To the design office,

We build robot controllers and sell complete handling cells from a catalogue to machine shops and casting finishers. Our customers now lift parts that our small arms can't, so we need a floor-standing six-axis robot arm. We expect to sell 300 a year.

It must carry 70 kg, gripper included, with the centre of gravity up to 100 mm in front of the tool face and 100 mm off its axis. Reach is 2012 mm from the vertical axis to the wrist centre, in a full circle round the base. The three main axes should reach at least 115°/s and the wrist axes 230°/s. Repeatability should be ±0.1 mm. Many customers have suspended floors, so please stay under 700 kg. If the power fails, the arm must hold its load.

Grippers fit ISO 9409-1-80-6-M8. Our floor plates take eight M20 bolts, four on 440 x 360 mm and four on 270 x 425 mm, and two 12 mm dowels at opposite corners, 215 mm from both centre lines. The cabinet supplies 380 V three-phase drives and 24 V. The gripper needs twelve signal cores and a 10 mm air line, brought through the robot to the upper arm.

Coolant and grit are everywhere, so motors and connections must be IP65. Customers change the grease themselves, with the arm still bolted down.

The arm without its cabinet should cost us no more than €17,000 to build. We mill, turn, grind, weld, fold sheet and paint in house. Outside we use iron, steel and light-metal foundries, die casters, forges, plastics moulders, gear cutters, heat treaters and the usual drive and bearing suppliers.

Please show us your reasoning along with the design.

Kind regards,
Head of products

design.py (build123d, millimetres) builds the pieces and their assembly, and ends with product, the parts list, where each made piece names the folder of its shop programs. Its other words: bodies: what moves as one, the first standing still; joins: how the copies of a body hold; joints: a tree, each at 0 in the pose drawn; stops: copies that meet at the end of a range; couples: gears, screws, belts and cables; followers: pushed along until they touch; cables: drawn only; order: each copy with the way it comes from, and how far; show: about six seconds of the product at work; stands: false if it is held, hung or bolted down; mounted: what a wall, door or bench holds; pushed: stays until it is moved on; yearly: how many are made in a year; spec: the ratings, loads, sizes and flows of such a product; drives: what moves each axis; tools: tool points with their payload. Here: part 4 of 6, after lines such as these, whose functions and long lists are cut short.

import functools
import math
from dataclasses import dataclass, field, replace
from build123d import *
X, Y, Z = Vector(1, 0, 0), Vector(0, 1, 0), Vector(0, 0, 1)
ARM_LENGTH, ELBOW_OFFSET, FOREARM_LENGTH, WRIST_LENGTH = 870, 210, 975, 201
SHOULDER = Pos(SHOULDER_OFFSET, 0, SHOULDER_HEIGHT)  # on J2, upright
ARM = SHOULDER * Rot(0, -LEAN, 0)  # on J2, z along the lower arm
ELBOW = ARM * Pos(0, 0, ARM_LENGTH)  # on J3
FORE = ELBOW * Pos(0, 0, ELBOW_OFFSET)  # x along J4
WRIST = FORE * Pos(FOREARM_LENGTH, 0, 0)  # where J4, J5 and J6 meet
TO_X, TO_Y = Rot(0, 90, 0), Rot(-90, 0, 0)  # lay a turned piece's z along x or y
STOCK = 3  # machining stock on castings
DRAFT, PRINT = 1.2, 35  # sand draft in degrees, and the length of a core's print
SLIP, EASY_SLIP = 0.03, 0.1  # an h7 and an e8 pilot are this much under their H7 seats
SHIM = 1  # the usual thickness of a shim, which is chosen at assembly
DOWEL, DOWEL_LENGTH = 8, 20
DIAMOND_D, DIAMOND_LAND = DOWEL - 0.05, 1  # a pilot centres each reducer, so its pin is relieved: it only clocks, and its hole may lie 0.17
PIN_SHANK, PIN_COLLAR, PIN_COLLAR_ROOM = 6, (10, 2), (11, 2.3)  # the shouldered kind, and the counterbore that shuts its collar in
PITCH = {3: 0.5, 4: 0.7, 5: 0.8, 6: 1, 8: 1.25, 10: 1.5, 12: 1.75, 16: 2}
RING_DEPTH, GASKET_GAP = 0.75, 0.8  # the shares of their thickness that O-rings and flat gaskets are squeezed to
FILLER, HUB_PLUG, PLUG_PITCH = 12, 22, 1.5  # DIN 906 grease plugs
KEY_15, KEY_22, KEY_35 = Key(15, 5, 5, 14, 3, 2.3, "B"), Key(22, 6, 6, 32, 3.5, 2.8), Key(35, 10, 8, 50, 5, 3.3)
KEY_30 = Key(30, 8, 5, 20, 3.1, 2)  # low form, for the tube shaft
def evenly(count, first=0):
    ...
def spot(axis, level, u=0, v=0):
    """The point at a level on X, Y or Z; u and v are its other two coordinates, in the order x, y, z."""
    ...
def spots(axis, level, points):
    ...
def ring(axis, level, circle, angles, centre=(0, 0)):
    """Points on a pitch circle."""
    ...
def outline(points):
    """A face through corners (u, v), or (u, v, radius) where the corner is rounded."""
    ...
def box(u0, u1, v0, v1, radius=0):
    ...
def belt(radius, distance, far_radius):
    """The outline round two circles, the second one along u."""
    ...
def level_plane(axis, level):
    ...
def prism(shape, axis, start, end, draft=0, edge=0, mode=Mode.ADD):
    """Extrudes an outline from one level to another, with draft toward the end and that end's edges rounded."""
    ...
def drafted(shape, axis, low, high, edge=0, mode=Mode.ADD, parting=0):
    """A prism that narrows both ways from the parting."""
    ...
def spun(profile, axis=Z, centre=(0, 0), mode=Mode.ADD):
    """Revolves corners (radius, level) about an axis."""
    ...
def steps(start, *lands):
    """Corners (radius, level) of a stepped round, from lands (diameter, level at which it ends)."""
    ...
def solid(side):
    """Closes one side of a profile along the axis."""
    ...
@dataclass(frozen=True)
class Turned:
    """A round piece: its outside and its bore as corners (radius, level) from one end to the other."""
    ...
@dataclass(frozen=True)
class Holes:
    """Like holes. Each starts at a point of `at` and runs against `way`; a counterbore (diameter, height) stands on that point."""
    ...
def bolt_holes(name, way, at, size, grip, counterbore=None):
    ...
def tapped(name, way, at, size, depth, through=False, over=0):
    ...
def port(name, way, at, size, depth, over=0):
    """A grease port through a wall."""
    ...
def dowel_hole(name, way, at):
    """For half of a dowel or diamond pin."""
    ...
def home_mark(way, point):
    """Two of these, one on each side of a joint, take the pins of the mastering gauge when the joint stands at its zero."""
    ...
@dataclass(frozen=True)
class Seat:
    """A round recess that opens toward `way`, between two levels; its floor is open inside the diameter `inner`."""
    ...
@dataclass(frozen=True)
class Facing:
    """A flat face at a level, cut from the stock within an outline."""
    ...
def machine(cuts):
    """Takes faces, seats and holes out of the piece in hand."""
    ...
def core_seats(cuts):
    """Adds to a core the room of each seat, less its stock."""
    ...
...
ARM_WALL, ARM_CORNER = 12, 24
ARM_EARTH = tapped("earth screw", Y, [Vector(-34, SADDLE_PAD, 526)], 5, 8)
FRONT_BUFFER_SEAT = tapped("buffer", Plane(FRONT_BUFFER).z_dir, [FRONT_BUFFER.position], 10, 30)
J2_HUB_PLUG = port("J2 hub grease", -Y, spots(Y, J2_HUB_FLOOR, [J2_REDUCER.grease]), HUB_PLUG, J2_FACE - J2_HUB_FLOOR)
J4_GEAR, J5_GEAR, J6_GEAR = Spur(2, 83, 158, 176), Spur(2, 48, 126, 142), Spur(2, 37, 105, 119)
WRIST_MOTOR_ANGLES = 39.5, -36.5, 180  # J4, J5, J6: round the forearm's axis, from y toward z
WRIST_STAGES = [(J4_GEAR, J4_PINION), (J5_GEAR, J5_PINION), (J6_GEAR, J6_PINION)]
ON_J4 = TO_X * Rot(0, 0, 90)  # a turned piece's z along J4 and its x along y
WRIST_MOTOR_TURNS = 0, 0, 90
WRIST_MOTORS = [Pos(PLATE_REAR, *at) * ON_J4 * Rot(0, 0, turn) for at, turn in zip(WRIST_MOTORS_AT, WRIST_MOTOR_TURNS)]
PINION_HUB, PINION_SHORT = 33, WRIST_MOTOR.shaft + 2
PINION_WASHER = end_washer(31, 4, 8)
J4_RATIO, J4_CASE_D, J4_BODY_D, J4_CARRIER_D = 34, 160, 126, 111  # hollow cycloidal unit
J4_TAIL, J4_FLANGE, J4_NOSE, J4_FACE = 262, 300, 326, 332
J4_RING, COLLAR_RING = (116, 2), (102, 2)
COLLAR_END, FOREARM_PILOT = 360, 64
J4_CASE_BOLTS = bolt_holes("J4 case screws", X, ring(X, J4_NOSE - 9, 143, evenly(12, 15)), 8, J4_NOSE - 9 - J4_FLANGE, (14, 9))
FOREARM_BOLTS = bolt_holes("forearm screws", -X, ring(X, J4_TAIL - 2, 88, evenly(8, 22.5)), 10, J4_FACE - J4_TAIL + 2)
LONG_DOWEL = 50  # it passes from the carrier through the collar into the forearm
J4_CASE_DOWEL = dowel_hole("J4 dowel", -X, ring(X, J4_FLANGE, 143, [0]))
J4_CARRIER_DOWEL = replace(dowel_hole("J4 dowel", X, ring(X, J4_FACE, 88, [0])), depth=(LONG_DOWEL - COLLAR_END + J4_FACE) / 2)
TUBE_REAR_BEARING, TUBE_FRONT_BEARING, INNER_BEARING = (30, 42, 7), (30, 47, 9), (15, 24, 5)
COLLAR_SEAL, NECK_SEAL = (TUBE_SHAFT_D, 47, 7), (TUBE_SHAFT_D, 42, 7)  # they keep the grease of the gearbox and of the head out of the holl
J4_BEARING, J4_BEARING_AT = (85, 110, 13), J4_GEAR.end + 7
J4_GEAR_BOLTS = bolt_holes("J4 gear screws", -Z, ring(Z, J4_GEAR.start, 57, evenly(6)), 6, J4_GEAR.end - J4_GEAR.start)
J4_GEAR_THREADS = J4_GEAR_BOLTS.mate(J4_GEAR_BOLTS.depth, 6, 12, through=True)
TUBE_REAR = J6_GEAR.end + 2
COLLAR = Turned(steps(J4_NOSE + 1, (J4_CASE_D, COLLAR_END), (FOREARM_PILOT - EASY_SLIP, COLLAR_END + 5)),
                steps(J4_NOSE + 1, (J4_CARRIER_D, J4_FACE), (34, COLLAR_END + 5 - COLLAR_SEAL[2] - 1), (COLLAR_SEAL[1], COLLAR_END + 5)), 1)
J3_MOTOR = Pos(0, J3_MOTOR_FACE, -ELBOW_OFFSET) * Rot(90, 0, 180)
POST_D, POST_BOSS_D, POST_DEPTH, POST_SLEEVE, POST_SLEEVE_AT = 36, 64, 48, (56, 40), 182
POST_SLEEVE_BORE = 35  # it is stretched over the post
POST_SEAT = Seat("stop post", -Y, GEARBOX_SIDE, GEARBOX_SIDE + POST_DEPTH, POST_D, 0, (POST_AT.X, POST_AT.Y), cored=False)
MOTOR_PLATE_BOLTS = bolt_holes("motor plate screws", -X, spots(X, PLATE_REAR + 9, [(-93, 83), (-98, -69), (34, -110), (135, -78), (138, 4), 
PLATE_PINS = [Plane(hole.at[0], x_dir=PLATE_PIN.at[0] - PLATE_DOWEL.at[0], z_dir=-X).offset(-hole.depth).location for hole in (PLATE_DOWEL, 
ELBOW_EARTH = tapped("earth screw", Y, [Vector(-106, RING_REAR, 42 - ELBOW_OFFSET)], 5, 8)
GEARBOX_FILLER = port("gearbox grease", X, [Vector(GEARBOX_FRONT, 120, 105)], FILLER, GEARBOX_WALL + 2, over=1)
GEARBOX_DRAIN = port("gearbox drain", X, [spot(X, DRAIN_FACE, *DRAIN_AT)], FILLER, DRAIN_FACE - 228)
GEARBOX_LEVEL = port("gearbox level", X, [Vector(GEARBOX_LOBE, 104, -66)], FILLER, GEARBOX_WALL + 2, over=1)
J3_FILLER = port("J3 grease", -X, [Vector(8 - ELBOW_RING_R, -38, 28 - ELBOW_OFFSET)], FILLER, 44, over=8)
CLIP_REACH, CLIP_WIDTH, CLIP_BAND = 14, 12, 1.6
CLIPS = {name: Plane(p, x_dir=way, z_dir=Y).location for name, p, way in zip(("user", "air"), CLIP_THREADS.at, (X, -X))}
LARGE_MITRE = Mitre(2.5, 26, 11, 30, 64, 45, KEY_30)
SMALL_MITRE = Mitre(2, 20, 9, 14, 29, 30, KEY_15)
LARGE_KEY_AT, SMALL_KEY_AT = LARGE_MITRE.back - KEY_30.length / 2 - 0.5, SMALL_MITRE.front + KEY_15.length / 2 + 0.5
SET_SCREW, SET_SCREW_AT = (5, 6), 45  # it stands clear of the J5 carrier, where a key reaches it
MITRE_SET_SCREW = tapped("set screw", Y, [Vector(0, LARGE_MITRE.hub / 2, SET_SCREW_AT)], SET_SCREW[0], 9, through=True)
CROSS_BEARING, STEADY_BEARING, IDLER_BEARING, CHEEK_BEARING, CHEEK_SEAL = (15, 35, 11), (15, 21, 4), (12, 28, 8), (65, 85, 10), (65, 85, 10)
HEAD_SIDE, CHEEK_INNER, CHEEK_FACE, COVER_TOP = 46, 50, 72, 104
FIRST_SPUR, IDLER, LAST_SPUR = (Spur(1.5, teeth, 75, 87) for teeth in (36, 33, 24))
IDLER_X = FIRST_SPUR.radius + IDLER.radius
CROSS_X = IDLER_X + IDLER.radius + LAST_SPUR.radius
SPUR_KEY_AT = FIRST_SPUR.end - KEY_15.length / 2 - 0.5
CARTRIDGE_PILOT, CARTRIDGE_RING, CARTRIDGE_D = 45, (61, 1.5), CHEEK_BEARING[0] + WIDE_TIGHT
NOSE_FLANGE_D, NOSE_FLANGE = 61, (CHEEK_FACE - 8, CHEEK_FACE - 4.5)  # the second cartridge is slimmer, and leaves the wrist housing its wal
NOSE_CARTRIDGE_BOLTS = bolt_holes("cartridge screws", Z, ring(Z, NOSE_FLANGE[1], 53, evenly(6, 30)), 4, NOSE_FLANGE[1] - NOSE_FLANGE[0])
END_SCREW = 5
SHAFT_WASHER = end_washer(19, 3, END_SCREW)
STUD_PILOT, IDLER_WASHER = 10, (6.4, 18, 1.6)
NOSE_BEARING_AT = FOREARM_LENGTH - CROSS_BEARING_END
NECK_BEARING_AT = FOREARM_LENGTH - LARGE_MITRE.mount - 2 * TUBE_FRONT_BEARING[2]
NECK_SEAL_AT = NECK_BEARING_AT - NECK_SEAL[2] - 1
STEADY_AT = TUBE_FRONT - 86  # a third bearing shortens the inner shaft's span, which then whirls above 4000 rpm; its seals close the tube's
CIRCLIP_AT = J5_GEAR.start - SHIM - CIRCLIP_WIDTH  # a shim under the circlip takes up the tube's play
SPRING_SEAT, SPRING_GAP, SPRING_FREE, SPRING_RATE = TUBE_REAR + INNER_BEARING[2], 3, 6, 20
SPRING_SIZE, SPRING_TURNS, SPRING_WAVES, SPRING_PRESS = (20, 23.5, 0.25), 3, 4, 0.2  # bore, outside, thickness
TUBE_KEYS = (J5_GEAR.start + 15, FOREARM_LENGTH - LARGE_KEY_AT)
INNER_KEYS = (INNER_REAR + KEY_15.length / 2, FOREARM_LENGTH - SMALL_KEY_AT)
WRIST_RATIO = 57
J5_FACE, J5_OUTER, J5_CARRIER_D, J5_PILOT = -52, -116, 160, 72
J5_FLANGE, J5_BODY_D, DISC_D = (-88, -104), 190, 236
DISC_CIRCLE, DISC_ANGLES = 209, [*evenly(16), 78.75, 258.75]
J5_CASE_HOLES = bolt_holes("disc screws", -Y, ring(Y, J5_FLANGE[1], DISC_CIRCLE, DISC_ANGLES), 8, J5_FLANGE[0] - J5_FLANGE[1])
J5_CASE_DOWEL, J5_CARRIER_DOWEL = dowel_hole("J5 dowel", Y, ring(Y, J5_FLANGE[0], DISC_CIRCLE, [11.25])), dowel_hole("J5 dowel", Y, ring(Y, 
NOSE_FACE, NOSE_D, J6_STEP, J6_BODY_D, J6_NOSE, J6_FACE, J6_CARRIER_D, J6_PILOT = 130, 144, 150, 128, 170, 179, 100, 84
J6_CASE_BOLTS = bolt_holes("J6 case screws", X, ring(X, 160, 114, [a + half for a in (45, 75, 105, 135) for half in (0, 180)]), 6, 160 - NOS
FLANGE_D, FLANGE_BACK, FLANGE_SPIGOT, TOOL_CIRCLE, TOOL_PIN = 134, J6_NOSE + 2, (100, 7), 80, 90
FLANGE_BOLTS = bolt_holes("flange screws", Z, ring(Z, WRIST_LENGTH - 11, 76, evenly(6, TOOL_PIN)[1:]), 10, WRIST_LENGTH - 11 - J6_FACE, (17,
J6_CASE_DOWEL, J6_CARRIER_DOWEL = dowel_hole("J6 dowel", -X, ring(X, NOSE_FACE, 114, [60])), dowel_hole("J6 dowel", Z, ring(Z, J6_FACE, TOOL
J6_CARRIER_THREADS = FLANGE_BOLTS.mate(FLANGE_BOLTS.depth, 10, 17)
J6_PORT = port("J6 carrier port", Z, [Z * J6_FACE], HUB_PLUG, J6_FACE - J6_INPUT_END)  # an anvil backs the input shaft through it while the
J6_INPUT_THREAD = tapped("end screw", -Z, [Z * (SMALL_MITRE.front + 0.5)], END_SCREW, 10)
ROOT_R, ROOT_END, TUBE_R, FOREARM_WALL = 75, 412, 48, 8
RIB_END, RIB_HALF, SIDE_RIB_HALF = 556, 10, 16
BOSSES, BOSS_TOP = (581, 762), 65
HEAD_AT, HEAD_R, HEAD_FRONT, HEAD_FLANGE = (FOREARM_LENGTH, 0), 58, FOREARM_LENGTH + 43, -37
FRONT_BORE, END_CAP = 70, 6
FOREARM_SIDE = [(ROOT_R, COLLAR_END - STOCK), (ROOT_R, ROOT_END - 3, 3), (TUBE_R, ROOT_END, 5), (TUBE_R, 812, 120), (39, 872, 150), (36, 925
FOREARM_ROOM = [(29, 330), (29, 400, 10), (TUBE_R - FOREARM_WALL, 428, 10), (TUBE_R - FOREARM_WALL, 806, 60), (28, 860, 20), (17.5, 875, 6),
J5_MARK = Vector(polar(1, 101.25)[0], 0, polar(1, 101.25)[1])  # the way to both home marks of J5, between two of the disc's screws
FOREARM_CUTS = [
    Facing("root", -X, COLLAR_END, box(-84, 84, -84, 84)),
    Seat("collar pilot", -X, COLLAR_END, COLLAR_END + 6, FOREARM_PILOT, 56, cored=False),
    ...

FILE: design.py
@functools.cache
def forearm_skin():
    with BuildPart() as skin:
        spun(solid(FOREARM_SIDE), X)
        rib = lambda top: [(372, 40), (372, top, 3), (ROOT_END, top, 6), (RIB_END, TUBE_R - 0.5), (RIB_END, 40)]
        for side in (-1, 1):
            drafted([(x, side * y, *r) for x, y, *r in rib(ROOT_R + 2)], Z, -SIDE_RIB_HALF, SIDE_RIB_HALF, 3)
            with BuildPart(mode=Mode.PRIVATE) as fin:
                prism([(x, side * z) for x, z in [(400, 40), (400, ROOT_R - 1), (ROOT_END, ROOT_R - 1), (RIB_END, TUBE_R - 1.5), (RIB_END, 40)]], Y, -20, 20)
                prism(box(390, RIB_END + 10, -RIB_HALF - 1, RIB_HALF + 1), Z, side * 35, side * 80, 2 * DRAFT, mode=Mode.INTERSECT)
            add(fin.part)
            prism(box(376, 408, -21, 21, 5), Z, side * 60, side * 79, DRAFT, 2)
        for x in BOSSES:
            spun([(0, 38), (28, 38), (22, 47, 10), (10, BOSS_TOP, 2), (0, BOSS_TOP)], Z, (x, 0))
            blend(skin, 5)
        drafted([(806, -30), (806, -46), (880, -50), (930, -50), (930, -30)], Z, -15, 15, 3)  # the ridge that runs out to the J5 flange
        spun([(0, J5_FACE - STOCK), (J5_CARRIER_D / 2, J5_FACE - STOCK), (J5_CARRIER_D / 2, HEAD_FLANGE - 1, 2), (HEAD_R, HEAD_FLANGE + 0.5), (HEAD_R, HEAD_SIDE + STOCK), (0, HEAD_SIDE + STOCK)], Y, HEAD_AT)
        spun(solid(steps(J5_FACE + 2, (J5_CARRIER_D - 8, HEAD_FLANGE))), Y, HEAD_AT)
        prism(box(HEAD_FLANGE - 0.5, 60, -60, 60), X, HEAD_FRONT, HEAD_FRONT + 30, mode=Mode.SUBTRACT)
    return skin.part


@functools.cache
def forearm_room():
    with BuildPart() as room:
        spun(solid(FOREARM_ROOM), X)
        core_seats(FOREARM_CUTS)
    return room.part


def make_forearm():
    return casting(forearm_skin(), forearm_room(), FOREARM_CUTS)


def make_end_cap():
    """A rubber-covered steel cap for the front bore"""
    with BuildPart() as cap:
        spun([(0, 0), (FRONT_BORE / 2 - 0.5, 0), (FRONT_BORE / 2, -0.5), (FRONT_BORE / 2, 0.6 - END_CAP), (FRONT_BORE / 2 - 0.6, -END_CAP), (FRONT_BORE / 2 - 2, -END_CAP), (FRONT_BORE / 2 - 2, -1.5), (0, -1.5)])
    return cap.part


# ---------------------------------------------------------------- wrist housing: x along J6, parted at z = 0

CAST_GAP = 5  # between two raw faces that pass each other
RING_INNER_FACE, HEAD_CLEAR, FLANGE_CLEAR = -57, HEAD_R + CAST_GAP, J5_CARRIER_D / 2 + CAST_GAP
WRIST_RING = [(0, J5_FLANGE[0] - 2 * STOCK), (116, J5_FLANGE[0] - 2 * STOCK), (114, -65, 6), (106, RING_INNER_FACE - 1.5, 4), (FLANGE_CLEAR, RING_INNER_FACE), (0, RING_INNER_FACE)]
BRIDGE_RECESS, BRIDGE_RECESS_FLOOR = box(92, 114, -66, -47, 5), 60
WEDGE = [(52, -10), (94, -74), (140, -74), (140, 74), (94, 74), (52, 10)]  # clears the forearm at 120 degrees
CHEEK, COVER_GASKET = [(-56, -62, 55), (NOSE_FACE, -44, 10), (NOSE_FACE, 44, 10), (-56, 62, 55)], 0.5
COVER_JOINT = CHEEK_FACE + GASKET_GAP * COVER_GASKET
COVER_BOLT_SEAT = CHEEK_FACE + 12
GEAR_COVER_BOLTS = bolt_holes("gear cover screws", Y, [*ring(Y, COVER_BOLT_SEAT, 99, (105, 180, 255)), *spots(Y, COVER_BOLT_SEAT, [(x, side * z) for x, z in ((36, 44), (78, 38), (119, 35)) for side in (-1, 1)])], 5, 12, (9, COVER_TOP - COVER_BOLT_SEAT))
IDLER_SEAT = Holes("idler stud", Y, [Vector(IDLER_X, CHEEK_FACE, 0)], STUD_PILOT, 3, "ream", through=False)
IDLER_THREAD = tapped("idler screw", Y, [Vector(IDLER_X, CHEEK_FACE - IDLER_SEAT.drilled, 0)], 6, 10.5, over=0.1)
NOSE_PORTS = [port("wrist grease", Z * side, [Vector(100, 0, side * (NOSE_D / 2 - 1))], FILLER, 47, over=2) for side in (-1, 1)]
# four of the disc's threads are drilled right through, for the screws that hold the ring on the mill's fixture
RING_CLAMPS = Holes("fixture screws", -Y, ring(Y, J5_FLANGE[0], DISC_CIRCLE, (67.5, 157.5, 202.5, 292.5)), 6.8, RING_INNER_FACE - J5_FLANGE[0])
WRIST_CUTS = [
    Facing("ring", -Y, J5_FLANGE[0], box(-120, 125, -120, 120)),
    Seat("J5 case", -Y, J5_FLANGE[0], RING_INNER_FACE, J5_BODY_D, 2 * FLANGE_CLEAR),
    Facing("cheek", Y, CHEEK_FACE, box(-60, 136, -60, 60)),
    Seat("cheek bearing", Y, CHEEK_FACE, CHEEK_INNER, CHEEK_BEARING[1], CHEEK_BEARING[1]),
    Seat("cartridge flange", Y, CHEEK_FACE, NOSE_FLANGE[0], NOSE_FLANGE_D + 0.5, 36, (CROSS_X, 0), fit=False),
    Seat("cartridge", Y, NOSE_FLANGE[0], 8, CARTRIDGE_PILOT, 36, (CROSS_X, 0)),
    Facing("nose", X, NOSE_FACE, box(-90, 76, -80, 80)),
    Seat("J6 case", X, NOSE_FACE, NOSE_FACE - 5, J6_PILOT, 50),
    J5_CASE_HOLES.mate(J5_CASE_HOLES.depth, 8, 21), J6_CASE_BOLTS.mate(J6_CASE_BOLTS.depth, 6, 17), GEAR_COVER_BOLTS.mate(12, 5, 15),
    NOSE_CARTRIDGE_BOLTS.mate(NOSE_CARTRIDGE_BOLTS.depth, 4, 10, Pos(CROSS_X, 0, 0) * TO_Y), IDLER_SEAT, IDLER_THREAD, RING_CLAMPS, *NOSE_PORTS, J5_CASE_DOWEL.opposite(), J6_CASE_DOWEL.opposite(),
    home_mark(J5_MARK, J5_MARK * 115 - Y * 76), home_mark(Z, (120, 0, NOSE_D / 2 - 0.5)),
]


@functools.cache
def wrist_skin():
    with BuildPart() as skin:
        spun(solid([(NOSE_D / 2 - 0.5, 40), (NOSE_D / 2 - 0.5, NOSE_FACE + 2 * STOCK)]), X)
        prism(WEDGE, Y, -80, 80, mode=Mode.INTERSECT)
        with BuildPart(mode=Mode.PRIVATE) as bridge:  # from the nose out to the ring
            for y, (rear, back), (front, half) in ((-34, (88, 56), (125, 56)), (-76, (60, 88), (122, 70))):
                with BuildSketch(level_plane(Y, y)):
                    add(outline([(rear, -back, 4), (front, -half, 8), (front + taper(half), 0), (front, half, 8), (rear, back, 4), (rear - taper(back), 0)]))
            loft()
            drafted(box(0, NOSE_FACE, -76, 0), Z, -100, 100, mode=Mode.INTERSECT)
        add(bridge.part)
        spun(WRIST_RING, Y)
        for side in (-1, 1):
            prism(BRIDGE_RECESS, Z, side * 90, side * BRIDGE_RECESS_FLOOR, 2 * DRAFT, 2, Mode.SUBTRACT)
        with BuildPart(mode=Mode.PRIVATE) as cheek:
            prism(CHEEK, Y, CHEEK_INNER, CHEEK_FACE + 2 * STOCK)
            prism(box(70, NOSE_FACE + 2 * STOCK, -47, 47), Y, CHEEK_INNER + 1, CHEEK_FACE + 2 * STOCK)
            drafted(box(-100, 200, CHEEK_INNER, 100), Z, -70, 70, mode=Mode.INTERSECT)
        add(cheek.part)
        drafted(box(-130, NOSE_FACE + STOCK + taper(NOSE_D / 2), J5_FLANGE[0] - STOCK - taper(DISC_D / 2), CHEEK_FACE + STOCK + taper(CHEEK[0][1])), Z, -130, 130, mode=Mode.INTERSECT)  # draft on the faces that are milled
    return skin.part


@functools.cache
def wrist_rooms():
    """The fork between ring and cheek, and the room of the J6 mitre gears, each as its core leaves it, with its prints."""
    case, bearing = cored(WRIST_CUTS, "J5 case", J5_FLANGE[0] - 2 * STOCK)[0], (CHEEK_BEARING[1] / 2 - STOCK, CHEEK_INNER + 1)
    fork = round_core([core_print(case, -2 * STOCK), case, (case[0] - 1, RING_INNER_FACE - STOCK), (FLANGE_CLEAR + 0.5, RING_INNER_FACE - STOCK), (FLANGE_CLEAR, HEAD_FLANGE + CAST_GAP),
                       (HEAD_CLEAR + taper(CHEEK_INNER - HEAD_FLANGE), HEAD_FLANGE + CAST_GAP + 2), (HEAD_CLEAR, CHEEK_INNER), bearing, core_print(bearing, CHEEK_FACE - CHEEK_INNER + 4 * STOCK)], Y, pointed=True)
    with BuildPart() as gears:  # its box is parted along both its axes, so its shoulders slope
        pilot, way, flange = J6_PILOT / 2 - STOCK, CARTRIDGE_PILOT / 2 - STOCK, NOSE_FLANGE_D / 2 - STOCK
        spun([(0, HEAD_CLEAR + 6.5), (25, HEAD_CLEAR + 8, 8), (25, FLANGE_CLEAR + 4), (29, FLANGE_CLEAR + 8), (29, NOSE_FACE - 2.5), (pilot, NOSE_FACE - 1.5), (pilot, NOSE_FACE + PRINT), (0, NOSE_FACE + PRINT + 4)], X)
        spun([(0, 0), (way, 0), (way, NOSE_FLANGE[0] + STOCK - 0.5), (flange, NOSE_FLANGE[0] + STOCK + 0.5), (flange, CHEEK_FACE + PRINT), (0, CHEEK_FACE + PRINT + 3)], Y, (CROSS_X, 0))
        drafted(box(FLANGE_CLEAR + 8, 120, RING_INNER_FACE + 9, 0, 6), Z, -26, 26, 5)
    return [fork, gears.part]


def make_wrist_housing():
    return casting(wrist_skin(), wrist_rooms(), WRIST_CUTS)


COVER_POCKET, COVER_WALL, COVER_BEVEL = (40, CROSS_X, 23), 6, 4
COVER_PORTS = port("cover grease", Y, spots(Y, COVER_TOP, [(-28, 0), (CROSS_X + 12, 0)]), FILLER, COVER_WALL)


def make_gear_cover():
    with BuildPart() as cover:
        prism(CHEEK, Y, COVER_JOINT, COVER_TOP)
        chamfer(cover.faces().sort_by(Axis.Y)[-1].edges(), COVER_BEVEL)
        prism(belt(*COVER_POCKET), Y, CHEEK_FACE, COVER_TOP - COVER_WALL, mode=Mode.SUBTRACT)
        machine([GEAR_COVER_BOLTS, COVER_PORTS])
    return cover.part


def make_cover_gasket():
    with BuildPart() as gasket:
        prism(CHEEK, Y, CHEEK_FACE, CHEEK_FACE + COVER_GASKET)
        prism(belt(*COVER_POCKET), Y, CHEEK_FACE, COVER_TOP, mode=Mode.SUBTRACT)
        machine([GEAR_COVER_BOLTS])
    return gasket.part


# the disc and its cap: z runs outward from the wrist centre
DISC_BACK, DISC_RIM, DISC_FACE, CAP_FLANGE, CAP_TOP = -J5_FLANGE[1], 112, 134, 146, 170
CAP_D, CAP_PILOT, CAP_PLUG_AT = 168, 140, (0, -37)
CAP_BACK, CAP_RING = DISC_FACE - 8, (136, 2)
CAP_GROOVE = (CAP_PILOT - 2 * RING_DEPTH * CAP_RING[1], CAP_BACK + 2.3, CAP_BACK + 5)  # diameter, from, to
DISC = Turned([(DISC_D / 2, DISC_BACK), (DISC_D / 2, DISC_RIM), (CAP_D / 2 + 1, DISC_FACE)], steps(DISC_BACK, (J5_BODY_D, DISC_BACK + 8), (166, 120), (CAP_PILOT, DISC_FACE)))
DISC_BOLTS = bolt_holes("disc screws", Z, ring(Z, DISC_BACK + 5, DISC_CIRCLE, DISC_ANGLES), 8, 5, (14, 19))  # drawn to 22 N m, which the aluminium under their heads bears
CAP = Turned([*steps(CAP_BACK, (CAP_PILOT - EASY_SLIP, DISC_FACE), (CAP_D, CAP_FLANGE)), (70, CAP_FLANGE), (67.5, CAP_TOP - 3), (64.5, CAP_TOP)], [(61, CAP_BACK), (61, CAP_TOP - 11), (0, CAP_TOP - 11), (0, CAP_TOP)])
CAP_BOLTS = bolt_holes("cap screws", Z, ring(Z, CAP_FLANGE - 5, 153, evenly(8)), 4, CAP_FLANGE - 5 - DISC_FACE, (7.5, 5))
DISC_THREADS = CAP_BOLTS.mate(CAP_BOLTS.depth, 4, 10.5)
CAP_PLUG = Holes("J5 grease", Z, [Vector(*CAP_PLUG_AT, CAP_TOP - 2)], FILLER, 9, "tap", True, (28, 2), PLUG_PITCH)

# The tool's face is ISO 9409-1-80-6-M8: a spigot 100 h8, free for a tool's recess of 6; six M8 and a pin hole 8 H7 on 80, and a recess 50 H7
TOOL_FLANGE = Turned(steps(FLANGE_BACK, (FLANGE_D, WRIST_LENGTH - FLANGE_SPIGOT[1]), (FLANGE_SPIGOT[0] - SLIP, WRIST_LENGTH)),
                     steps(FLANGE_BACK, (J6_CARRIER_D, J6_FACE), (35, WRIST_LENGTH - 8), (50, WRIST_LENGTH)), 1)
TOOL_THREADS = tapped("tool screws", Z, ring(Z, WRIST_LENGTH, TOOL_CIRCLE, evenly(6, TOOL_PIN + 30)), 8, 14)
TOOL_DOWEL = dowel_hole("tool dowel", Z, ring(Z, WRIST_LENGTH, TOOL_CIRCLE, [TOOL_PIN]))
# the pin that clocks it on the carrier is pressed in from behind, under the tool's pin hole
FLANGE_PIN_HOLE = Holes("carrier pin", Z, TOOL_DOWEL.at, PIN_SHANK, WRIST_LENGTH - J6_FACE, "ream")
FLANGE_MARK = replace(home_mark(Y, (0, FLANGE_D / 2, FLANGE_BACK + 8)), over=0.5)


def make_wrist_disc():
    return turned_piece(DISC, DISC_BOLTS, DISC_THREADS)


def make_wrist_cap():
    with BuildPart() as cap:
        spun(CAP.profile)
        spun(box(CAP_GROOVE[0] / 2, CAP_PILOT / 2, *CAP_GROOVE[1:]), mode=Mode.SUBTRACT)
        machine([CAP_BOLTS, CAP_PLUG])
    return cap.part


def make_tool_flange():
    return turned_piece(TOOL_FLANGE, FLANGE_BOLTS, TOOL_THREADS, TOOL_DOWEL, FLANGE_PIN_HOLE, FLANGE_MARK)


# ---------------------------------------------------------------- the pieces

ORANGE, BLACK = "#ea5a2b paint", "#1a1a1a paint"
IRON, CAST_ALUMINIUM, ALUMINIUM, SOFT_ALUMINIUM = "ductile iron", "aluminium A356", "aluminium 6061-T6", "aluminium 1050-H14"
SHEET_STEEL, BRACKET_STEEL = "steel DC01", "structural steel S355"
GEAR_STEEL, SHAFT_STEEL, STEEL = "case-hardening steel 16MnCr5", "alloy steel 42CrMo4", "steel C45"
PIECES = {}


def made(material, finish, *names):
    for name in names:
        PIECES[name] = {"folder": name.lower().replace(" ", "_"), "material": material, "finish": finish}


def bought(name, sold_as, material=None, finish=None, grams=None, threads=None):
    PIECES[name] = {k: v for k, v in dict(bought=sold_as, material=material, finish=finish, grams=grams, threads=threads).items() if v}


def thread(male, d, pitch, start, end, place=Location()):
    return {"male": male, "d": d, "pitch": pitch, "from": list((place * Pos(0, 0, start)).position), "to": list((place * Pos(0, 0, end)).position)}


made(IRON, ORANGE, "Base", "Turret", "Lower arm", "Elbow housing", "Forearm")
made(CAST_ALUMINIUM, ORANGE, "Wrist housing")
made(ALUMINIUM, ORANGE, "Motor plate", "Gear cover", "Wrist disc", "Wrist cap", "J4 collar")
made(SHEET_STEEL, ORANGE, "Bottom cover", "Tie tab", "Cable clamp", "Hood tray")
made(SHEET_STEEL, BLACK, "Lug plate", "Lower guard", "Upper guard", "Tie bridge", "Hood")
made(BRACKET_STEEL, ORANGE, "Connector plate", "Upright bracket", "Conduit bracket", "J4 pointer")
made(BRACKET_STEEL, BLACK, "Hose arm", "Side guard", "Hood bracket", "Harness bracket", "Harness saddle")
made(GEAR_STEEL, "steel", "Centre gear", "J1 pinion", "J4 gear", "J5 gear", "J6 gear", "J4 pinion", "J5 pinion", "J6 pinion", "First spur", "Idler", "Last spur")
made(SHAFT_STEEL, "steel", "Tube shaft", "Inner shaft", "Cross shaft", "Idler stud")
made(STEEL, "steel", "Cable tube", "Cartridge", "Nose cartridge", "Spacer", "Shaft sleeve", "Shaft washer", "Pinion washer", "J1 pinion washer", "Gasket spacer")
made(SHAFT_STEEL, ORANGE, "Stop dog", "Dog bush", "Striker pin", "Stop post")
made(STEEL, ORANGE, "Lug sleeve")
made(SOFT_ALUMINIUM, ORANGE, "Crush block")
made(STEEL, "blackened steel", "Tool flange")
made("rubber NBR", "black rubber", "Plate gasket", "Cover gasket")
made("FR4", "green plastic", "Battery board")

# The shoulder's motor has the large motor's frame and iron, with a faster winding.
MOTOR_TORQUES = {"Large": 35, "Shoulder": 35, "Elbow": 19, "Wrist": 9.6}  # N m, rated
MOTOR_SPEEDS = {"Large": 3000, "Shoulder": 4100, "Elbow": 3000, "Wrist": 3000}  # rpm, at most
MOTOR_CURRENTS = {"Large": 21, "Shoulder": 29, "Elbow": 12, "Wrist": 6.5}  # A, rated: so wound, they give back 300 V at most at those speeds
LARGE_MOTOR_GRAMS = (6600, 10400, 6300, 2700, 500)
REDUCER_TORQUES = {"J1": 3000, "J2": 5500, "J3": 1600, "J4": 490, "J5": 600, "J6": 245}

for size, motor, kilowatts, grams in (("Large", LARGE_MOTOR, 5.5, LARGE_MOTOR_GRAMS), ("Shoulder", LARGE_MOTOR, 7.3, LARGE_MOTOR_GRAMS), ("Elbow", ELBOW_MOTOR, 3, (4800, 5000, 3900, 2300, 500)),
                                      ("Wrist", WRIST_MOTOR, 2, (2300, 3100, 1700, 1000, 300))):
    sold_as = f"AC servo motor {motor.frame} frame, 380 V {kilowatts} kW, {MOTOR_TORQUES[size]} N m at {MOTOR_CURRENTS[size]} A, to {MOTOR_SPEEDS[size]} rpm, IP65, with shaft seal, 24 V brake and absolute encoder"
    bought(f"{size} motor housing", sold_as, "aluminium", BLACK, grams[0], [thread(True, plug[0], 1, 0, SOCKET_HEIGHT, socket) for socket, plug in zip(motor.sockets, (motor.plug, SMALL_PLUG))])
    bought(f"{size} motor stator", sold_as, "steel", "copper", grams[1])
    bought(f"{size} motor rotor", sold_as, "steel", "steel", grams[2], motor.shaft_thread.threads())
    bought(f"{size} motor brake", sold_as, "steel", "steel", grams[3])
    bought(f"{size} motor encoder", sold_as, "aluminium", BLACK, grams[4])

for joint, kind, finish, grams, carrier_taps, input_taps in (
        ("J1", f"hollow, {J1_RATIO}:1", ORANGE, (19000, 27000, 3500), J1_CARRIER_THREADS.threads(), CENTRE_THREADS.threads()),
        ("J2", f"{J2_REDUCER.ratio}:1", ORANGE, (20600, 34700, 900), carrier_threads(J2_REDUCER).threads(), None),
        ("J3", f"{J3_REDUCER.ratio}:1", ORANGE, (8000, 14000, 900), carrier_threads(J3_REDUCER).threads(), None),
        ("J4", f"hollow, {J4_RATIO}:1", ORANGE, (2800, 3900, 1300), None, J4_GEAR_THREADS.threads()),
        ("J5", f"{WRIST_RATIO}:1", ORANGE, (4500, 7000, 600), None, None),
        ("J6", f"{WRIST_RATIO}:1", ORANGE, (2300, 2100, 150), J6_CARRIER_THREADS.threads() + J6_PORT.threads(), J6_INPUT_THREAD.threads())):
    sold_as = f"cycloidal reducer, {kind}, {REDUCER_TORQUES[joint]} N m, with main bearings and seal"
    bought(f"{joint} reducer case", sold_as, "steel", finish, grams[0])
    bought(f"{joint} reducer carrier", sold_as, "steel", "steel", grams[1], carrier_taps)
    bought(f"{joint} reducer input", sold_as, "steel", "steel", grams[2], input_taps)

BEARINGS = {"Centre bearing": (CENTRE_BEARING, "thin section bearing 100 x 125 x 13, radial, 18.3 kN"), "Cheek bearing": (CHEEK_BEARING, "thin section bearing 65 x 85 x 10, radial, 11.9 kN"),
            "Tube rear bearing": (TUBE_REAR_BEARING, "ball bearing 6806, 30 x 42 x 7"), "Tube front bearing": (TUBE_FRONT_BEARING, "ball bearing 6906, 30 x 47 x 9"),
            "J4 gear bearing": (J4_BEARING, "thin section bearing 85 x 110 x 13, radial, C3, 18.7 kN"), "Steady bearing": (STEADY_BEARING, "ball bearing 6702-2RS, 15 x 21 x 4, sealed"),
            "Inner shaft bearing": (INNER_BEARING, "BEARING 6802"), "Inner front bearing": (CROSS_BEARING, "BEARING 6202"), "Cross shaft bearing": (CROSS_BEARING, "BEARING 6202"), "Idler bearing": (IDLER_BEARING, "BEARING 6001")}
for name, (_, sold_as) in BEARINGS.items():
    for part in ("outer", "inner"):
        bought(f"{name} {part} ring", sold_as, "steel", "steel")
for name, size in (("Tube seal", TUBE_SEAL), ("Collar seal", COLLAR_SEAL), ("Neck seal", NECK_SEAL), ("Cheek seal", CHEEK_SEAL)):
    bought(name, "rotary shaft seal {} x {} x {}, type A, nbr".format(*size), "rubber", "black rubber")
for name, gear in (("Large mitre gear", LARGE_MITRE), ("Small mitre gear", SMALL_MITRE)):
    bought(name, f"mitre gear, module {gear.module}, {gear.teeth} teeth, hardened and ground, bore {gear.key.shaft} with keyway{' and a bearing seat' * (gear is LARGE_MITRE)}", "steel", "steel", threads=MITRE_SET_SCREW.threads() * (gear is LARGE_MITRE))
bought("Small shim", "shim ring 15 x 21 x 1, steel, DIN 988", "steel", "steel")
bought("Large shim", "precision shim 30 x 36 x 1, steel", "steel", "steel")
for name, size, kind, grams in (("Large power plug", LARGE_PLUG, "straight, 6 poles, 500 V 60 A", 110), ("Power plug", SMALL_PLUG, "straight, 6 poles, 500 V 30 A", 45), ("Encoder plug", SMALL_PLUG, "angled, 9 poles", 45)):
    bought(name, f"round motor plug M{size[0]} x 1, {kind}, keyed, IP67", "zinc", BLACK, grams, [thread(False, size[0], 1, 0, SOCKET_HEIGHT)])
bought("Base connector", "rectangular bulkhead connector, size 24B, keyed, 500 V, pins 6 x 70 A, 3 x 40 A, 9 x 16 A, 12 x 10 A and 2 x earth, with flange gasket, IP65", "aluminium", "grey paint", 480)
bought("Encoder connector", "rectangular bulkhead connector, size 16B, keyed, 72 signal sockets, screened, with flange gasket, IP65", "aluminium", "grey paint", 300)
bought("User socket", "round bulkhead socket M16 x 1, 12 poles, with panel seal, IP67", "brass", "nickel", 25, [thread(True, SOCKET_HOLE, 1, 0, -BULKHEAD_STEM)])
bought("Air union", "push-in bulkhead union M20 x 1 for 10 mm hose, with panel seal", "brass", "nickel", 40, [thread(True, AIR_HOLE, 1, 0, -BULKHEAD_STEM)])
bought("Socket nut", "panel nut M16 x 1", "brass", "nickel", 5, [thread(False, SOCKET_HOLE, 1, 0, -4)])
bought("Union nut", "panel nut M20 x 1", "brass", "nickel", 7, [thread(False, AIR_HOLE, 1, 0, -4)])
HOLDER = "sealed panel battery holder for one C cell, M32 x 1.5, with screw cap, contacts and leads, IP67"
bought("Battery holder", HOLDER, "plastic", "black plastic", 25, [thread(True, HOLDER_THREAD, 1.5, 0, -BULKHEAD_STEM), thread(True, HOLDER_THREAD, 1.5, HOLDER_COLLAR[1], HOLDER_CAP - 5)])
bought("Battery cap", "screw cap M32 x 1.5 of the battery holder, with seal and contact", "plastic", "black plastic", 8, [thread(False, HOLDER_THREAD, 1.5, HOLDER_COLLAR[1], HOLDER_CAP - 4)])
bought("Holder nut", "panel nut M32 x 1.5", "brass", "nickel", 11, [thread(False, HOLDER_THREAD, 1.5, 0, -4)])
bought("Encoder battery", "primary lithium cell ER26500, size C, 3.6 V 8.5 Ah, with protection fuse", "steel", "blue plastic", 55)
bought("Ring terminal", "crimp ring terminal M5, yellow, 4-6 mm2", "copper", "tin", 1.6)
bought("Earth bar", f"earth terminal bar, brass, {BAR_WIDTH} x {BAR_HEIGHT}, {len(BAR_WAYS.at)} ways for 1.5 to 16 mm2, with clamping screws", "brass", "brass", 110)
bought("Earth washer", "serrated lock washer DIN6798 A 5.3, zinc steel", "steel", "zinc steel")
bought("Idler washer", "large washer ISO7093 M6, 18 x 1.6, zinc steel", "steel", "zinc steel")
bought("Bonded seal", "bonded seal M10, 10.7 x 16 x 1.5, nitrile", "steel", "zinc steel")  # steel ring and rubber lip in one
bought("Lock nut", "ISO7040 M6")
bought("Plate ring", "round sealing cord 2 mm, nbr, vulcanised into a ring", "rubber", "black rubber")
bought("Harness grommet", f"split multi-cable gland for a {GROMMET_HOLE} mm hole, 14 cables, flange for two M6 screws, with face gasket and clamping nbr inserts, IP65, strain relief to EN 62444", "plastic", "black plastic", 130)
bought("Conduit clamp", f"pipe clamp DIN 3015-1, size 6, for {CONDUIT_D} mm, pair of polyamide halves", "plastic", "black plastic", 50)
bought("Arm grommet", f"split multi-cable grommet for a {GROMMET_HOLE} mm hole, 10 cables, nbr, with strain relief", "rubber", "black rubber")
bought("Clamp block", "split strain relief block for 10 cables, with rubber inserts and brass threads M4", "plastic", "black plastic", 60, BLOCK_THREADS.threads())
bought("Window trim", f"rubber edge trim for a {ARM_WALL} mm wall, nbr, cut to length", "rubber", "black rubber")
bought("Board spacer", "hexagon standoff M3 x 8, male and female", "brass", "brass", 2, [thread(True, 3, PITCH[3], 0, -6), thread(False, 3, PITCH[3], BOARD_SPACER, 2)])
bought("Buffer", "rubber buffer 50 x 30, with stud M10 x 28", "rubber", "black rubber", 95, [thread(True, 10, PITCH[10], 0, -28)])
bought("Post sleeve", f"polyurethane buffer tube {POST_SLEEVE[0]} x {POST_SLEEVE_BORE} x {POST_SLEEVE[1]}, 90 Shore A", "rubber", "black rubber", 70)
for name in CLIPS:
    bought(f"{name.capitalize()} clip", f"steel cable clamp with rubber lining, for {LINES[name][0]} mm, {CLIP_WIDTH} wide, for one M5 screw", "steel", "zinc steel", 6)
bought("End cap", "rubber-covered end cap seal 70 x 6, nbr", "rubber", "black rubber", 30)
bought("Wave spring", f"multi-turn wave spring {SPRING_SIZE[1]} x {SPRING_SIZE[0]}, free length {SPRING_FREE}, {SPRING_RATE} N/mm, for a {INNER_BEARING[1]} mm bore", "spring steel", "steel")
PIECES["Wave spring"]["flexible"] = True
bought("Circlip", "shaft circlip DIN 471 30 x 1.5, groove 28.6 x 1.6", "spring steel", "blackened steel")
bought("Dowel", f"ISO2338 {DOWEL}x{DOWEL_LENGTH}")
for name, d, length, collar in (("Diamond pin", DOWEL, DOWEL_LENGTH, ""), ("Long dowel", DOWEL, LONG_DOWEL, ""), ("Shouldered pin", PIN_SHANK, DOWEL_LENGTH, " with a collar {}x{}".format(*PIN_COLLAR))):
    bought(name, f"diamond locating pin{collar}, hardened, shank ground to {d} p6, head {DIAMOND_D:g} with lands of {DIAMOND_LAND}, {length} long", "steel", "steel")
bought("Set screw", "ISO4026 M{}x{}".format(*SET_SCREW))
PLUG_LENGTHS = {FILLER: 9, HUB_PLUG: 12}
for name, d, finish in (("Grease plug", FILLER, ORANGE), ("Hub plug", HUB_PLUG, ORANGE), ("Carrier plug", HUB_PLUG, "zinc steel")):
    bought(name, f"taper screw plug DIN906 M{d}x{PLUG_PITCH}, steel, hexagon socket", "steel", finish, threads=[thread(True, d, PLUG_PITCH, 0, -PLUG_LENGTHS[d])])

# ---------------------------------------------------------------- where each copy goes, step by step

WORLD = Location()
PLACES, BODIES, JOINS = {}, {"base": []}, []


def heading(frame, move):
    return (frame * Pos(move)).position - frame.position


def copy(name, body, *places):
    """Enters copies of a piece on a body, and gives their names."""
    known = PLACES.setdefault(name, [])
    names = [f"{name}-{len(known) + k + 1}" for k in range(len(places))]
    known += places
    BODIES.setdefault(body, []).extend(names)
    return names


def put(copies, frame=WORLD, *moves):
    """A step of the assembly; the moves lead from the place outward."""
    path = [heading(frame, move) for move in moves]
    way = {"path": [list(move) for move in path]} if len(path) > 1 else {"from": list(path[0].normalized()), "travel": path[0].length} if path else {}
    return {"put": copies, **way}


def fit(name, body, frame=WORLD, *moves):
    return put(copy(name, body, frame), frame, *moves)


def group(name, steps, frame, *moves):
    return [{"group": name, "steps": steps}, put([f"@{name}"], frame, *moves)]


def pressed(step, into):
    JOINS.extend([name, into, "press"] for name in step["put"])
    return step


def screws(d, length, body, frame, holes, kind="Screw", lift=0, travel=0):
    """Cap screws are class 12.9 and button screws 10.9; all but the earth screws go in with a thread locker that also seals, as do plugs and spacers."""
    name = f"{kind} M{d}x{length}"
    bought(name, f"{'ISO7380' if 'utton' in kind else 'ISO4762'} M{d}x{length}", finish=ORANGE if "Painted" in kind else "blackened steel")
    return put(copy(name, body, *[frame * place * Pos(0, 0, lift) for place in holes.places]), frame, holes.way * (travel or length + 30))


def plugs(body, frame, hole, large="Hub plug"):
    name, sunk = ("Grease plug", 0) if hole.d == FILLER else (large, 2)
    return put(copy(name, body, *[frame * place * Pos(0, 0, -sunk) for place in hole.places]), frame, hole.way * 30)


def o_ring_step(size, body, frame, level, into):
    """An O-ring in a face groove, or with `into` 0 in a groove round a pilot that points to -z."""
    name = "O-ring {}x{}".format(*size)
    bought(name, "ORING {}x{}".format(*size))
    return fit(name, body, frame * ring_place(size, level, into), Z * -(into or 1) * 12)


def dowel_step(hole, body, frame, part, name="Diamond pin", into=None):
    """A diamond pin is pressed into a part of a reducer, or into the piece that lies on it, before that goes in; its x lies along the joint's radius."""
    place = Plane(hole.at[0], x_dir=hole.at[0] - hole.way * hole.way.dot(hole.at[0]), z_dir=hole.way).offset(-hole.depth).location
    return pressed(put(copy(name, body, frame * place), frame, hole.way * 20), into or f"{hole.name[:2]} reducer {part}-1")


def carrier_ring_step(unit, frame):
    return o_ring_step(GREASE_RING, "lower arm", frame * Pos(spot(Y, 0, *unit.grease)) * TO_Y, unit.face, 1)


# each earth screw: its body, frame and hole, and the way in which its wire leaves
EARTHS = {"base": ("base", WORLD, BASE_EARTH, Z), "plate": ("base", WORLD, EARTH_THREAD, -Y), "arm": ("lower arm", ARM, ARM_EARTH, X), "elbow": ("elbow", FORE, ELBOW_EARTH, -X)}


def earth_steps(name):
    """One serrated washer bites through the paint, the other locks the screw."""
    (body, frame, hole, _), place = EARTHS[name], terminal_place(name)
    return [fit("Earth washer", body, place * Pos(0, 0, -EARTH_WASHER[2]), Z * 10), fit("Ring terminal", body, place, Z * 10), fit("Earth washer", body, place * Pos(0, 0, TERMINAL_RING[2]), Z * 10),
            screws(5, 8, body, frame, hole, "Earth screw", lift=2 * EARTH_WASHER[2] + TERMINAL_RING[2])]


def terminal_place(name):
    _, frame, hole, leaving = EARTHS[name]
    return frame * Plane(hole.at[0], x_dir=leaving, z_dir=hole.way).offset(EARTH_WASHER[2]).location


def key_step(key, body, shaft, middle, *moves):
    name = f"Key {key.width}x{key.height}x{key.length}"
    bought(name, f"parallel key DIN6885 {key.form} {key.width} x {key.height} x {key.length}, steel C45", "steel", "steel")
    return put(copy(name, body, shaft * key_place(key, middle)), shaft, X * (key.in_shaft + 3), *moves)


def bearing(name, housing, shaft, place, *moves):
    return put(copy(f"{name} outer ring", housing, place) + copy(f"{name} inner ring", shaft, place), place, *moves)


def reducer(joint, case, carrier, shaft=None):
    """Each part is (body, place)."""
    return put([name for part, at in (("case", case), ("carrier", carrier), ("input", shaft)) if at for name in copy(f"{joint} reducer {part}", *at)])


def motor_steps(size, motor, joint, body, place, turn, gear, washer, end, end_screw):
    """A motor with its gear keyed and screwed on."""
    rotor, spindle = f"{joint} rotor", place * Rot(0, 0, turn)
    parts = [name for part in ("housing", "stator", "brake", "encoder") for name in copy(f"{size} motor {part}", body, place)]
    return [put(parts + copy(f"{size} motor rotor", rotor, spindle)), o_ring_step(motor.seal, body, place, 0, -1), key_step(motor.key, rotor, spindle, motor.key_middle),
            fit(gear, rotor, spindle, Z * (motor.shaft + 10)), *([fit(washer[0], rotor, spindle * Pos(0, 0, end), Z * 60)] if washer else []),
            screws(motor.end_screw, end_screw, rotor, spindle, motor.shaft_thread, lift=end + (washer[1].outside[-1][1] if washer else 0) - motor.shaft, travel=100)]


def plug_places(motor, place, turn):
    power, encoder = motor.sockets
    return place * power, place * encoder * Rot(0, 0, turn)


def bulkhead_steps(body, frame, face, thickness, way, socket_at, union_at):
    places = [frame * Plane(spot(X, face, *at), z_dir=way).location for at in (socket_at, union_at)]
    return [step for name, nut, place in zip(("User socket", "Air union"), ("Socket nut", "Union nut"), places)
            for step in (fit(name, body, place, Z * 30), fit(nut, body, place * Pos(0, 0, -thickness), Z * -25))]


FLIP = Rot(180, 0, 0)
SPINDLE = FORE * ON_J4  # z along J4
BACKWARD, OUTWARD, ACROSS = WRIST * ON_J4 * FLIP, WRIST * TO_Y * FLIP, WRIST * TO_Y  # from the wrist centre toward the elbow, the disc and the cheek
SECOND_CROSS, FORWARD, TOOL = WRIST * Pos(CROSS_X, 0, 0) * TO_Y, WRIST * Pos(CROSS_X, 0, 0) * ON_J4, WRIST * ON_J4
FIRST_TURN = mitre_mesh(SMALL_MITRE, 0, 0, 180)
IDLER_TURN = in_mesh(FIRST_SPUR, FIRST_TURN, 0, IDLER)
LAST_TURN = in_mesh(IDLER, IDLER_TURN, 0, LAST_SPUR)
J5_INPUT, J6_INPUT = OUTWARD * Rot(0, 0, mitre_mesh(LARGE_MITRE, 0, 180, 180)), FORWARD * Rot(0, 0, mitre_mesh(SMALL_MITRE, LAST_TURN, 0, 0))
IDLER_AT = ACROSS * Pos(IDLER_X, 0, 0)
BOARD = Plane(spot(X, PLATE_BACK + BOARD_SPACER, *BOARD_AT), x_dir=Y, z_dir=X).location
BATTERY = Plane(spot(X, PLATE_FACE, *BATTERY_AT), x_dir=Y, z_dir=-X).location


def base_steps():
    """On an assembly stand, which leaves the underside open."""
    return [
        fit("Base", "base"), fit("Cable tube", "base", WORLD, Z * 80),
        fit("Stop dog", "dog", WORLD, Z * 40), fit("Dog bush", "base", Pos(DOG_PIVOT, 0, 0), Z * 60),
        screws(12, 75, "base", WORLD, DOG_THREAD, "Painted screw", lift=DOG_BUSH.bore[1][1] - DOG_BUSH_FOOT), plugs("base", WORLD, J1_DRAIN),
        put(copy("Crush block", "base", WORLD, Pos(0, 0, DOG_UNDER + DOG_TOP) * FLIP), WORLD, Z * 40), screws(5, 30, "base", WORLD, CRUSH_BOLTS, "Painted button screw")]


def turret_steps():
    j1_drive = [reducer("J1", ("turret", WORLD), ("base", WORLD), ("J1 input", WORLD)), o_ring_step(J1_CASE_RING, "turret", WORLD, SKIRT_UNDER, -1),
                o_ring_step(J1_CARRIER_RING, "base", WORLD, J1_CARRIER_FACE, 1), o_ring_step(J1_WAY_RING, "base", Pos(J1_WAY.at[0]), 0, 1),
                dowel_step(J1_CASE_DOWEL, "turret", WORLD, "case"), dowel_step(J1_CARRIER_DOWEL, "base", WORLD, "carrier"), fit("Centre gear", "J1 input", WORLD, Z * 30), screws(8, 30, "J1 input", WORLD, CENTRE_BOLTS)]
    turret = [fit("Turret", "turret"), pressed(fit("Tube seal", "turret", Pos(0, 0, TUBE_SEAL_AT) * FLIP, Z * 160), "Turret-1"),
              bearing("Centre bearing", "turret", "J1 input", Pos(0, 0, CENTRE_BEARING_AT), Z * -140), *group("J1 drive", j1_drive, WORLD, Z * -140),
              screws(12, 75, "turret", WORLD, J1_CASE_BOLTS), pressed(fit("Striker pin", "turret", Pos(STRIKER_SEAT.centre), Z * -40), "Turret-1")]
    JOINS.append(["Centre bearing outer ring-1", "Turret-1", "press"])
    j1_turn = 180 - in_mesh(CENTRE_GEAR, 0, J1_MOTOR_ANGLE, J1_PINION)
    return [
        *group("turret", turret, WORLD, Z * 240), screws(16, 50, "base", WORLD, J1_CARRIER_BOLTS, travel=230), plugs("turret", WORLD, J1_FILLER), plugs("turret", WORLD, J2_FILLER),
        *group("J1 motor", motor_steps("Large", LARGE_MOTOR, "J1", "turret", J1_MOTOR, j1_turn, "J1 pinion", ("J1 pinion washer", J1_PINION_WASHER), PINION_RECESS, 30), WORLD, Z * 200),
        screws(12, 35, "turret", J1_MOTOR, LARGE_MOTOR.holes),
        *group("J2 reducer", [reducer("J2", ("turret", SHOULDER), ("lower arm", ARM)), o_ring_step(J2_REDUCER.seal, "turret", SHOULDER * TO_Y, J2_REDUCER.tail, -1),
                              carrier_ring_step(J2_REDUCER, ARM), dowel_step(J2_REDUCER.case_dowel, "turret", SHOULDER, "case"), dowel_step(J2_REDUCER.carrier_dowel, "lower arm", ARM, "carrier")], WORLD, Y * -120),
        screws(10, 45, "turret", SHOULDER, J2_REDUCER.bolts),
        *group("J2 motor", motor_steps("Shoulder", LARGE_MOTOR, "J2", "turret", J2_MOTOR, 0, "J2 reducer input", None, INPUT_END, 50), WORLD, Y * 200),
        screws(12, 35, "turret", J2_MOTOR, LARGE_MOTOR.holes), fit("Buffer", "turret", BUFFER_SEAT.places[0], Z * 40),
        fit("Hose arm", "turret", WORLD, Z * 30), fit("Upright bracket", "turret", WORLD, Z * 3, Y * -60), screws(6, 16, "turret", WORLD, BRACKET_BOLTS, "Painted screw"),
        fit("Tie tab", "turret", WORLD, Y * 20), screws(5, 10, "turret", WORLD, TAB_BOLTS, "Painted button screw"),
        *[step for bolts in LUG_BOLTS for step in (
            put(copy("Lug plate", "turret", *[Plane((i * LUG_X, bolts.way.Y * LUG_FACE, sum(LUG_Z) / 2), x_dir=X, z_dir=bolts.way).location for i in (-1, 1)]), WORLD, bolts.way * 20),
            put(copy("Lug sleeve", "turret", *bolts.places), WORLD, bolts.way * 20), screws(10, 30, "turret", WORLD, bolts, "Painted screw", lift=LUG_SLEEVE.outside[-1][1]))]]


def arm_steps():
    return [fit("Lower arm", "lower arm", ARM, Y * -120), screws(10, 40, "lower arm", ARM, J2_REDUCER.hub_bolts, "Painted screw"), plugs("lower arm", ARM, J2_HUB_PLUG),
            fit("Buffer", "lower arm", ARM * FRONT_BUFFER_SEAT.places[0], Z * 40)]


def end_screw_steps(body, frame, level, way):
    """The washer and screw that hold a gear on the end of its shaft."""
    place = frame * Plane(Z * level, z_dir=way).location
    return [fit("Shaft washer", body, place, Z * 15), screws(END_SCREW, 12, body, place, tapped("end", Z, [Z * SHAFT_WASHER.outside[-1][1]], END_SCREW, 10), "Button screw")]

def small_mitre_steps(body, place, shaft):
    """The shim sets the gear's mounting distance, and with it the mesh's backlash."""
    return [fit("Small shim", body, place * Pos(0, 0, SMALL_MITRE.back), Z * -25), key_step(KEY_15, body, place, SMALL_KEY_AT),
            pressed(fit("Small mitre gear", body, place, Z * -30), shaft), *end_screw_steps(body, place, SMALL_MITRE.front, -Z)]


def large_mitre_steps(body, place):
    return [fit("Large shim", body, place * Pos(0, 0, LARGE_MITRE.back), Z * -35), key_step(KEY_30, body, place, LARGE_KEY_AT), fit("Large mitre gear", body, place, Z * -45),
            put(copy("Set screw", body, place * Plane((0, KEY_30.shaft / 2 + SET_SCREW[1], SET_SCREW_AT), z_dir=Y).location), place, Y * 20)]


def forearm_steps():
    """On the bench: the elbow with its two reducers, the forearm, both long shafts and the gearbox."""
    j4_drive = [reducer("J4", ("elbow", FORE), ("forearm", FORE), ("J4 input", SPINDLE)), o_ring_step(J4_RING, "elbow", SPINDLE, J4_TAIL, 1),
                o_ring_step(COLLAR_RING, "forearm", SPINDLE, J4_FACE, -1), dowel_step(J4_CASE_DOWEL, "elbow", FORE, "case"), dowel_step(J4_CARRIER_DOWEL, "forearm", FORE, "carrier", "Long dowel")]
    collar = [fit("J4 collar", "forearm", SPINDLE), pressed(fit("Collar seal", "forearm", SPINDLE * Pos(0, 0, COLLAR.bore[3][1] + COLLAR_SEAL[2]) * FLIP, Z * -20), "J4 collar-1"),
              o_ring_step(COLLAR_RING, "forearm", SPINDLE, COLLAR_END, -1)]
    tube = [fit("Tube shaft", "tube shaft", SPINDLE), *[bearing("Tube front bearing", "forearm", "tube shaft", SPINDLE * Pos(0, 0, NECK_BEARING_AT + k * TUBE_FRONT_BEARING[2]), Z * 70) for k in (0, 1)],
            *large_mitre_steps("tube shaft", BACKWARD)]
    inner = [fit("Inner shaft", "inner shaft", SPINDLE), bearing("Steady bearing", "tube shaft", "inner shaft", SPINDLE * Pos(0, 0, STEADY_AT), Z * 130), fit("Shaft sleeve", "inner shaft", SPINDLE, Z * 130),
             bearing("Inner front bearing", "tube shaft", "inner shaft", SPINDLE * Pos(0, 0, NOSE_BEARING_AT), Z * 40), *small_mitre_steps("inner shaft", BACKWARD, "Inner shaft-1")]
    j4_gear = [fit("J4 gear", "J4 input", SPINDLE), bearing("Tube rear bearing", "J4 input", "tube shaft", SPINDLE * Pos(0, 0, J4_GEAR.start), Z * -20),
               bearing("J4 gear bearing", "elbow", "J4 input", SPINDLE * Pos(0, 0, J4_BEARING_AT), Z * 20)]
    post = FORE * Pos(spot(Y, 0, *POST_SEAT.centre)) * TO_Y * FLIP
    stop = [fit("Stop post", "elbow", post), pressed(fit("Post sleeve", "elbow", post * Pos(0, 0, POST_SLEEVE_AT), Z * -170), "Stop post-1")]
    JOINS.extend([["Circlip-1", "Tube shaft-1", "snap"], ["J4 gear bearing inner ring-1", "J4 gear-1", "press"], ["J4 gear bearing outer ring-1", "Elbow housing-1", "press"], ["Stop post-1", "Elbow housing-1", "press"]])
    plate = [fit("Motor plate", "elbow", FORE), fit("Plate ring", "elbow", FORE, X * 12)]
    steps = [
        fit("Elbow housing", "elbow", FORE), *group("stop post", stop, FORE, Y * -60), *group("J4 reducer", j4_drive, FORE, X * 170), screws(8, 30, "elbow", FORE, J4_CASE_BOLTS),
        *group("collar", collar, FORE, X * 50), fit("Forearm", "forearm", FORE, X * 30), screws(10, 120, "forearm", FORE, FOREARM_BOLTS, travel=290),
        *group("J4 gear", j4_gear, FORE, X * -95, Z * 200), screws(6, 30, "J4 input", SPINDLE, J4_GEAR_BOLTS, travel=100),
        pressed(fit("Neck seal", "forearm", SPINDLE * Pos(0, 0, NECK_SEAL_AT), Z * 180), "Forearm-1"),
        *group("tube shaft", tube, FORE, X * 960), key_step(KEY_30, "tube shaft", SPINDLE, TUBE_KEYS[0], Z * -80), fit("J5 gear", "tube shaft", SPINDLE, Z * -80),
        fit("Large shim", "tube shaft", SPINDLE * Pos(0, 0, J5_GEAR.start - SHIM), Z * -50), fit("Circlip", "tube shaft", SPINDLE * Pos(0, 0, CIRCLIP_AT), Z * -50),
        *group("inner shaft", inner, FORE, X * 980), fit("Wave spring", "tube shaft", SPINDLE * Pos(0, 0, SPRING_SEAT), Z * -45),
        bearing("Inner shaft bearing", "tube shaft", "inner shaft", SPINDLE * Pos(0, 0, TUBE_REAR), Z * -40),
        key_step(KEY_15, "inner shaft", SPINDLE, INNER_KEYS[0], Z * -40), pressed(fit("J6 gear", "inner shaft", SPINDLE, Z * -40), "Inner shaft-1"), *end_screw_steps("inner shaft", SPINDLE, J6_GEAR.start, -Z),
        *[pressed(put(copy(name, "elbow", FORE * place), FORE, X * -30), "Elbow housing-1") for name, place in zip(("Dowel", "Shouldered pin"), PLATE_PINS)],
        *group("motor plate", plate, FORE, X * -10.1, Z * 300), screws(8, 25, "elbow", FORE, MOTOR_PLATE_BOLTS)]
    for joint, place, turn, angle, (gear, pinion), length in zip(("J4", "J5", "J6"), [FORE * p for p in WRIST_MOTORS], WRIST_MOTOR_TURNS, WRIST_MOTOR_ANGLES, WRIST_STAGES, (60, 25, 20)):
        motor = motor_steps("Wrist", WRIST_MOTOR, joint, "elbow", place, in_mesh(gear, 0, angle, pinion) - turn, f"{joint} pinion", ("Pinion washer", PINION_WASHER), max(pinion.end, PINION_SHORT), length)
        steps += [*group(f"{joint} motor", motor, FORE, X * -300), screws(8, 25, "elbow", place, WRIST_MOTOR.holes)]
    return [
        *steps, *group("J3 reducer", [reducer("J3", ("elbow", ELBOW), ("lower arm", ELBOW)), o_ring_step(J3_REDUCER.seal, "elbow", ELBOW * TO_Y, J3_REDUCER.tail, -1),
                                      carrier_ring_step(J3_REDUCER, ELBOW), dowel_step(J3_REDUCER.case_dowel, "elbow", ELBOW, "case"),
                                      dowel_step(J3_REDUCER.carrier_dowel, "lower arm", ELBOW, "carrier")], ELBOW, Y * -120),
        screws(10, 40, "elbow", ELBOW, J3_REDUCER.bolts, "Painted screw"),
        *group("J3 motor", motor_steps("Elbow", ELBOW_MOTOR, "J3", "elbow", FORE * J3_MOTOR, 0, "J3 reducer input", None, INPUT_END, 50), FORE, Y * 300),
        screws(12, 35, "elbow", FORE * J3_MOTOR, ELBOW_MOTOR.holes), *[plugs("elbow", FORE, hole) for hole in (GEARBOX_FILLER, GEARBOX_DRAIN, GEARBOX_LEVEL, J3_FILLER)]]


def cartridge_steps(body, housing, frame, turn, cartridge):
    """A cross shaft in its two bearings, with its mitre gear."""
    shaft = frame * Rot(0, 0, turn)
    unit = [fit(cartridge, housing, frame), bearing("Cross shaft bearing", housing, body, frame * Pos(0, 0, SMALL_MITRE.mount), Z * -20), fit("Spacer", body, frame, Z * 50),
            bearing("Cross shaft bearing", housing, body, frame * Pos(0, 0, CHEEK_FACE - CROSS_BEARING[2]), Z * 20), fit("Cross shaft", body, shaft, Z * 80)]
    return group(body, [*unit, *small_mitre_steps(body, shaft, unit[-1]["put"][0])], frame, Z * 90)


def spur_steps(spur, body, place, shaft):
    return [key_step(KEY_15, body, place, SPUR_KEY_AT), pressed(fit(spur, body, place, Z * 30), shaft), *end_screw_steps(body, place, FIRST_SPUR.end, Z)]
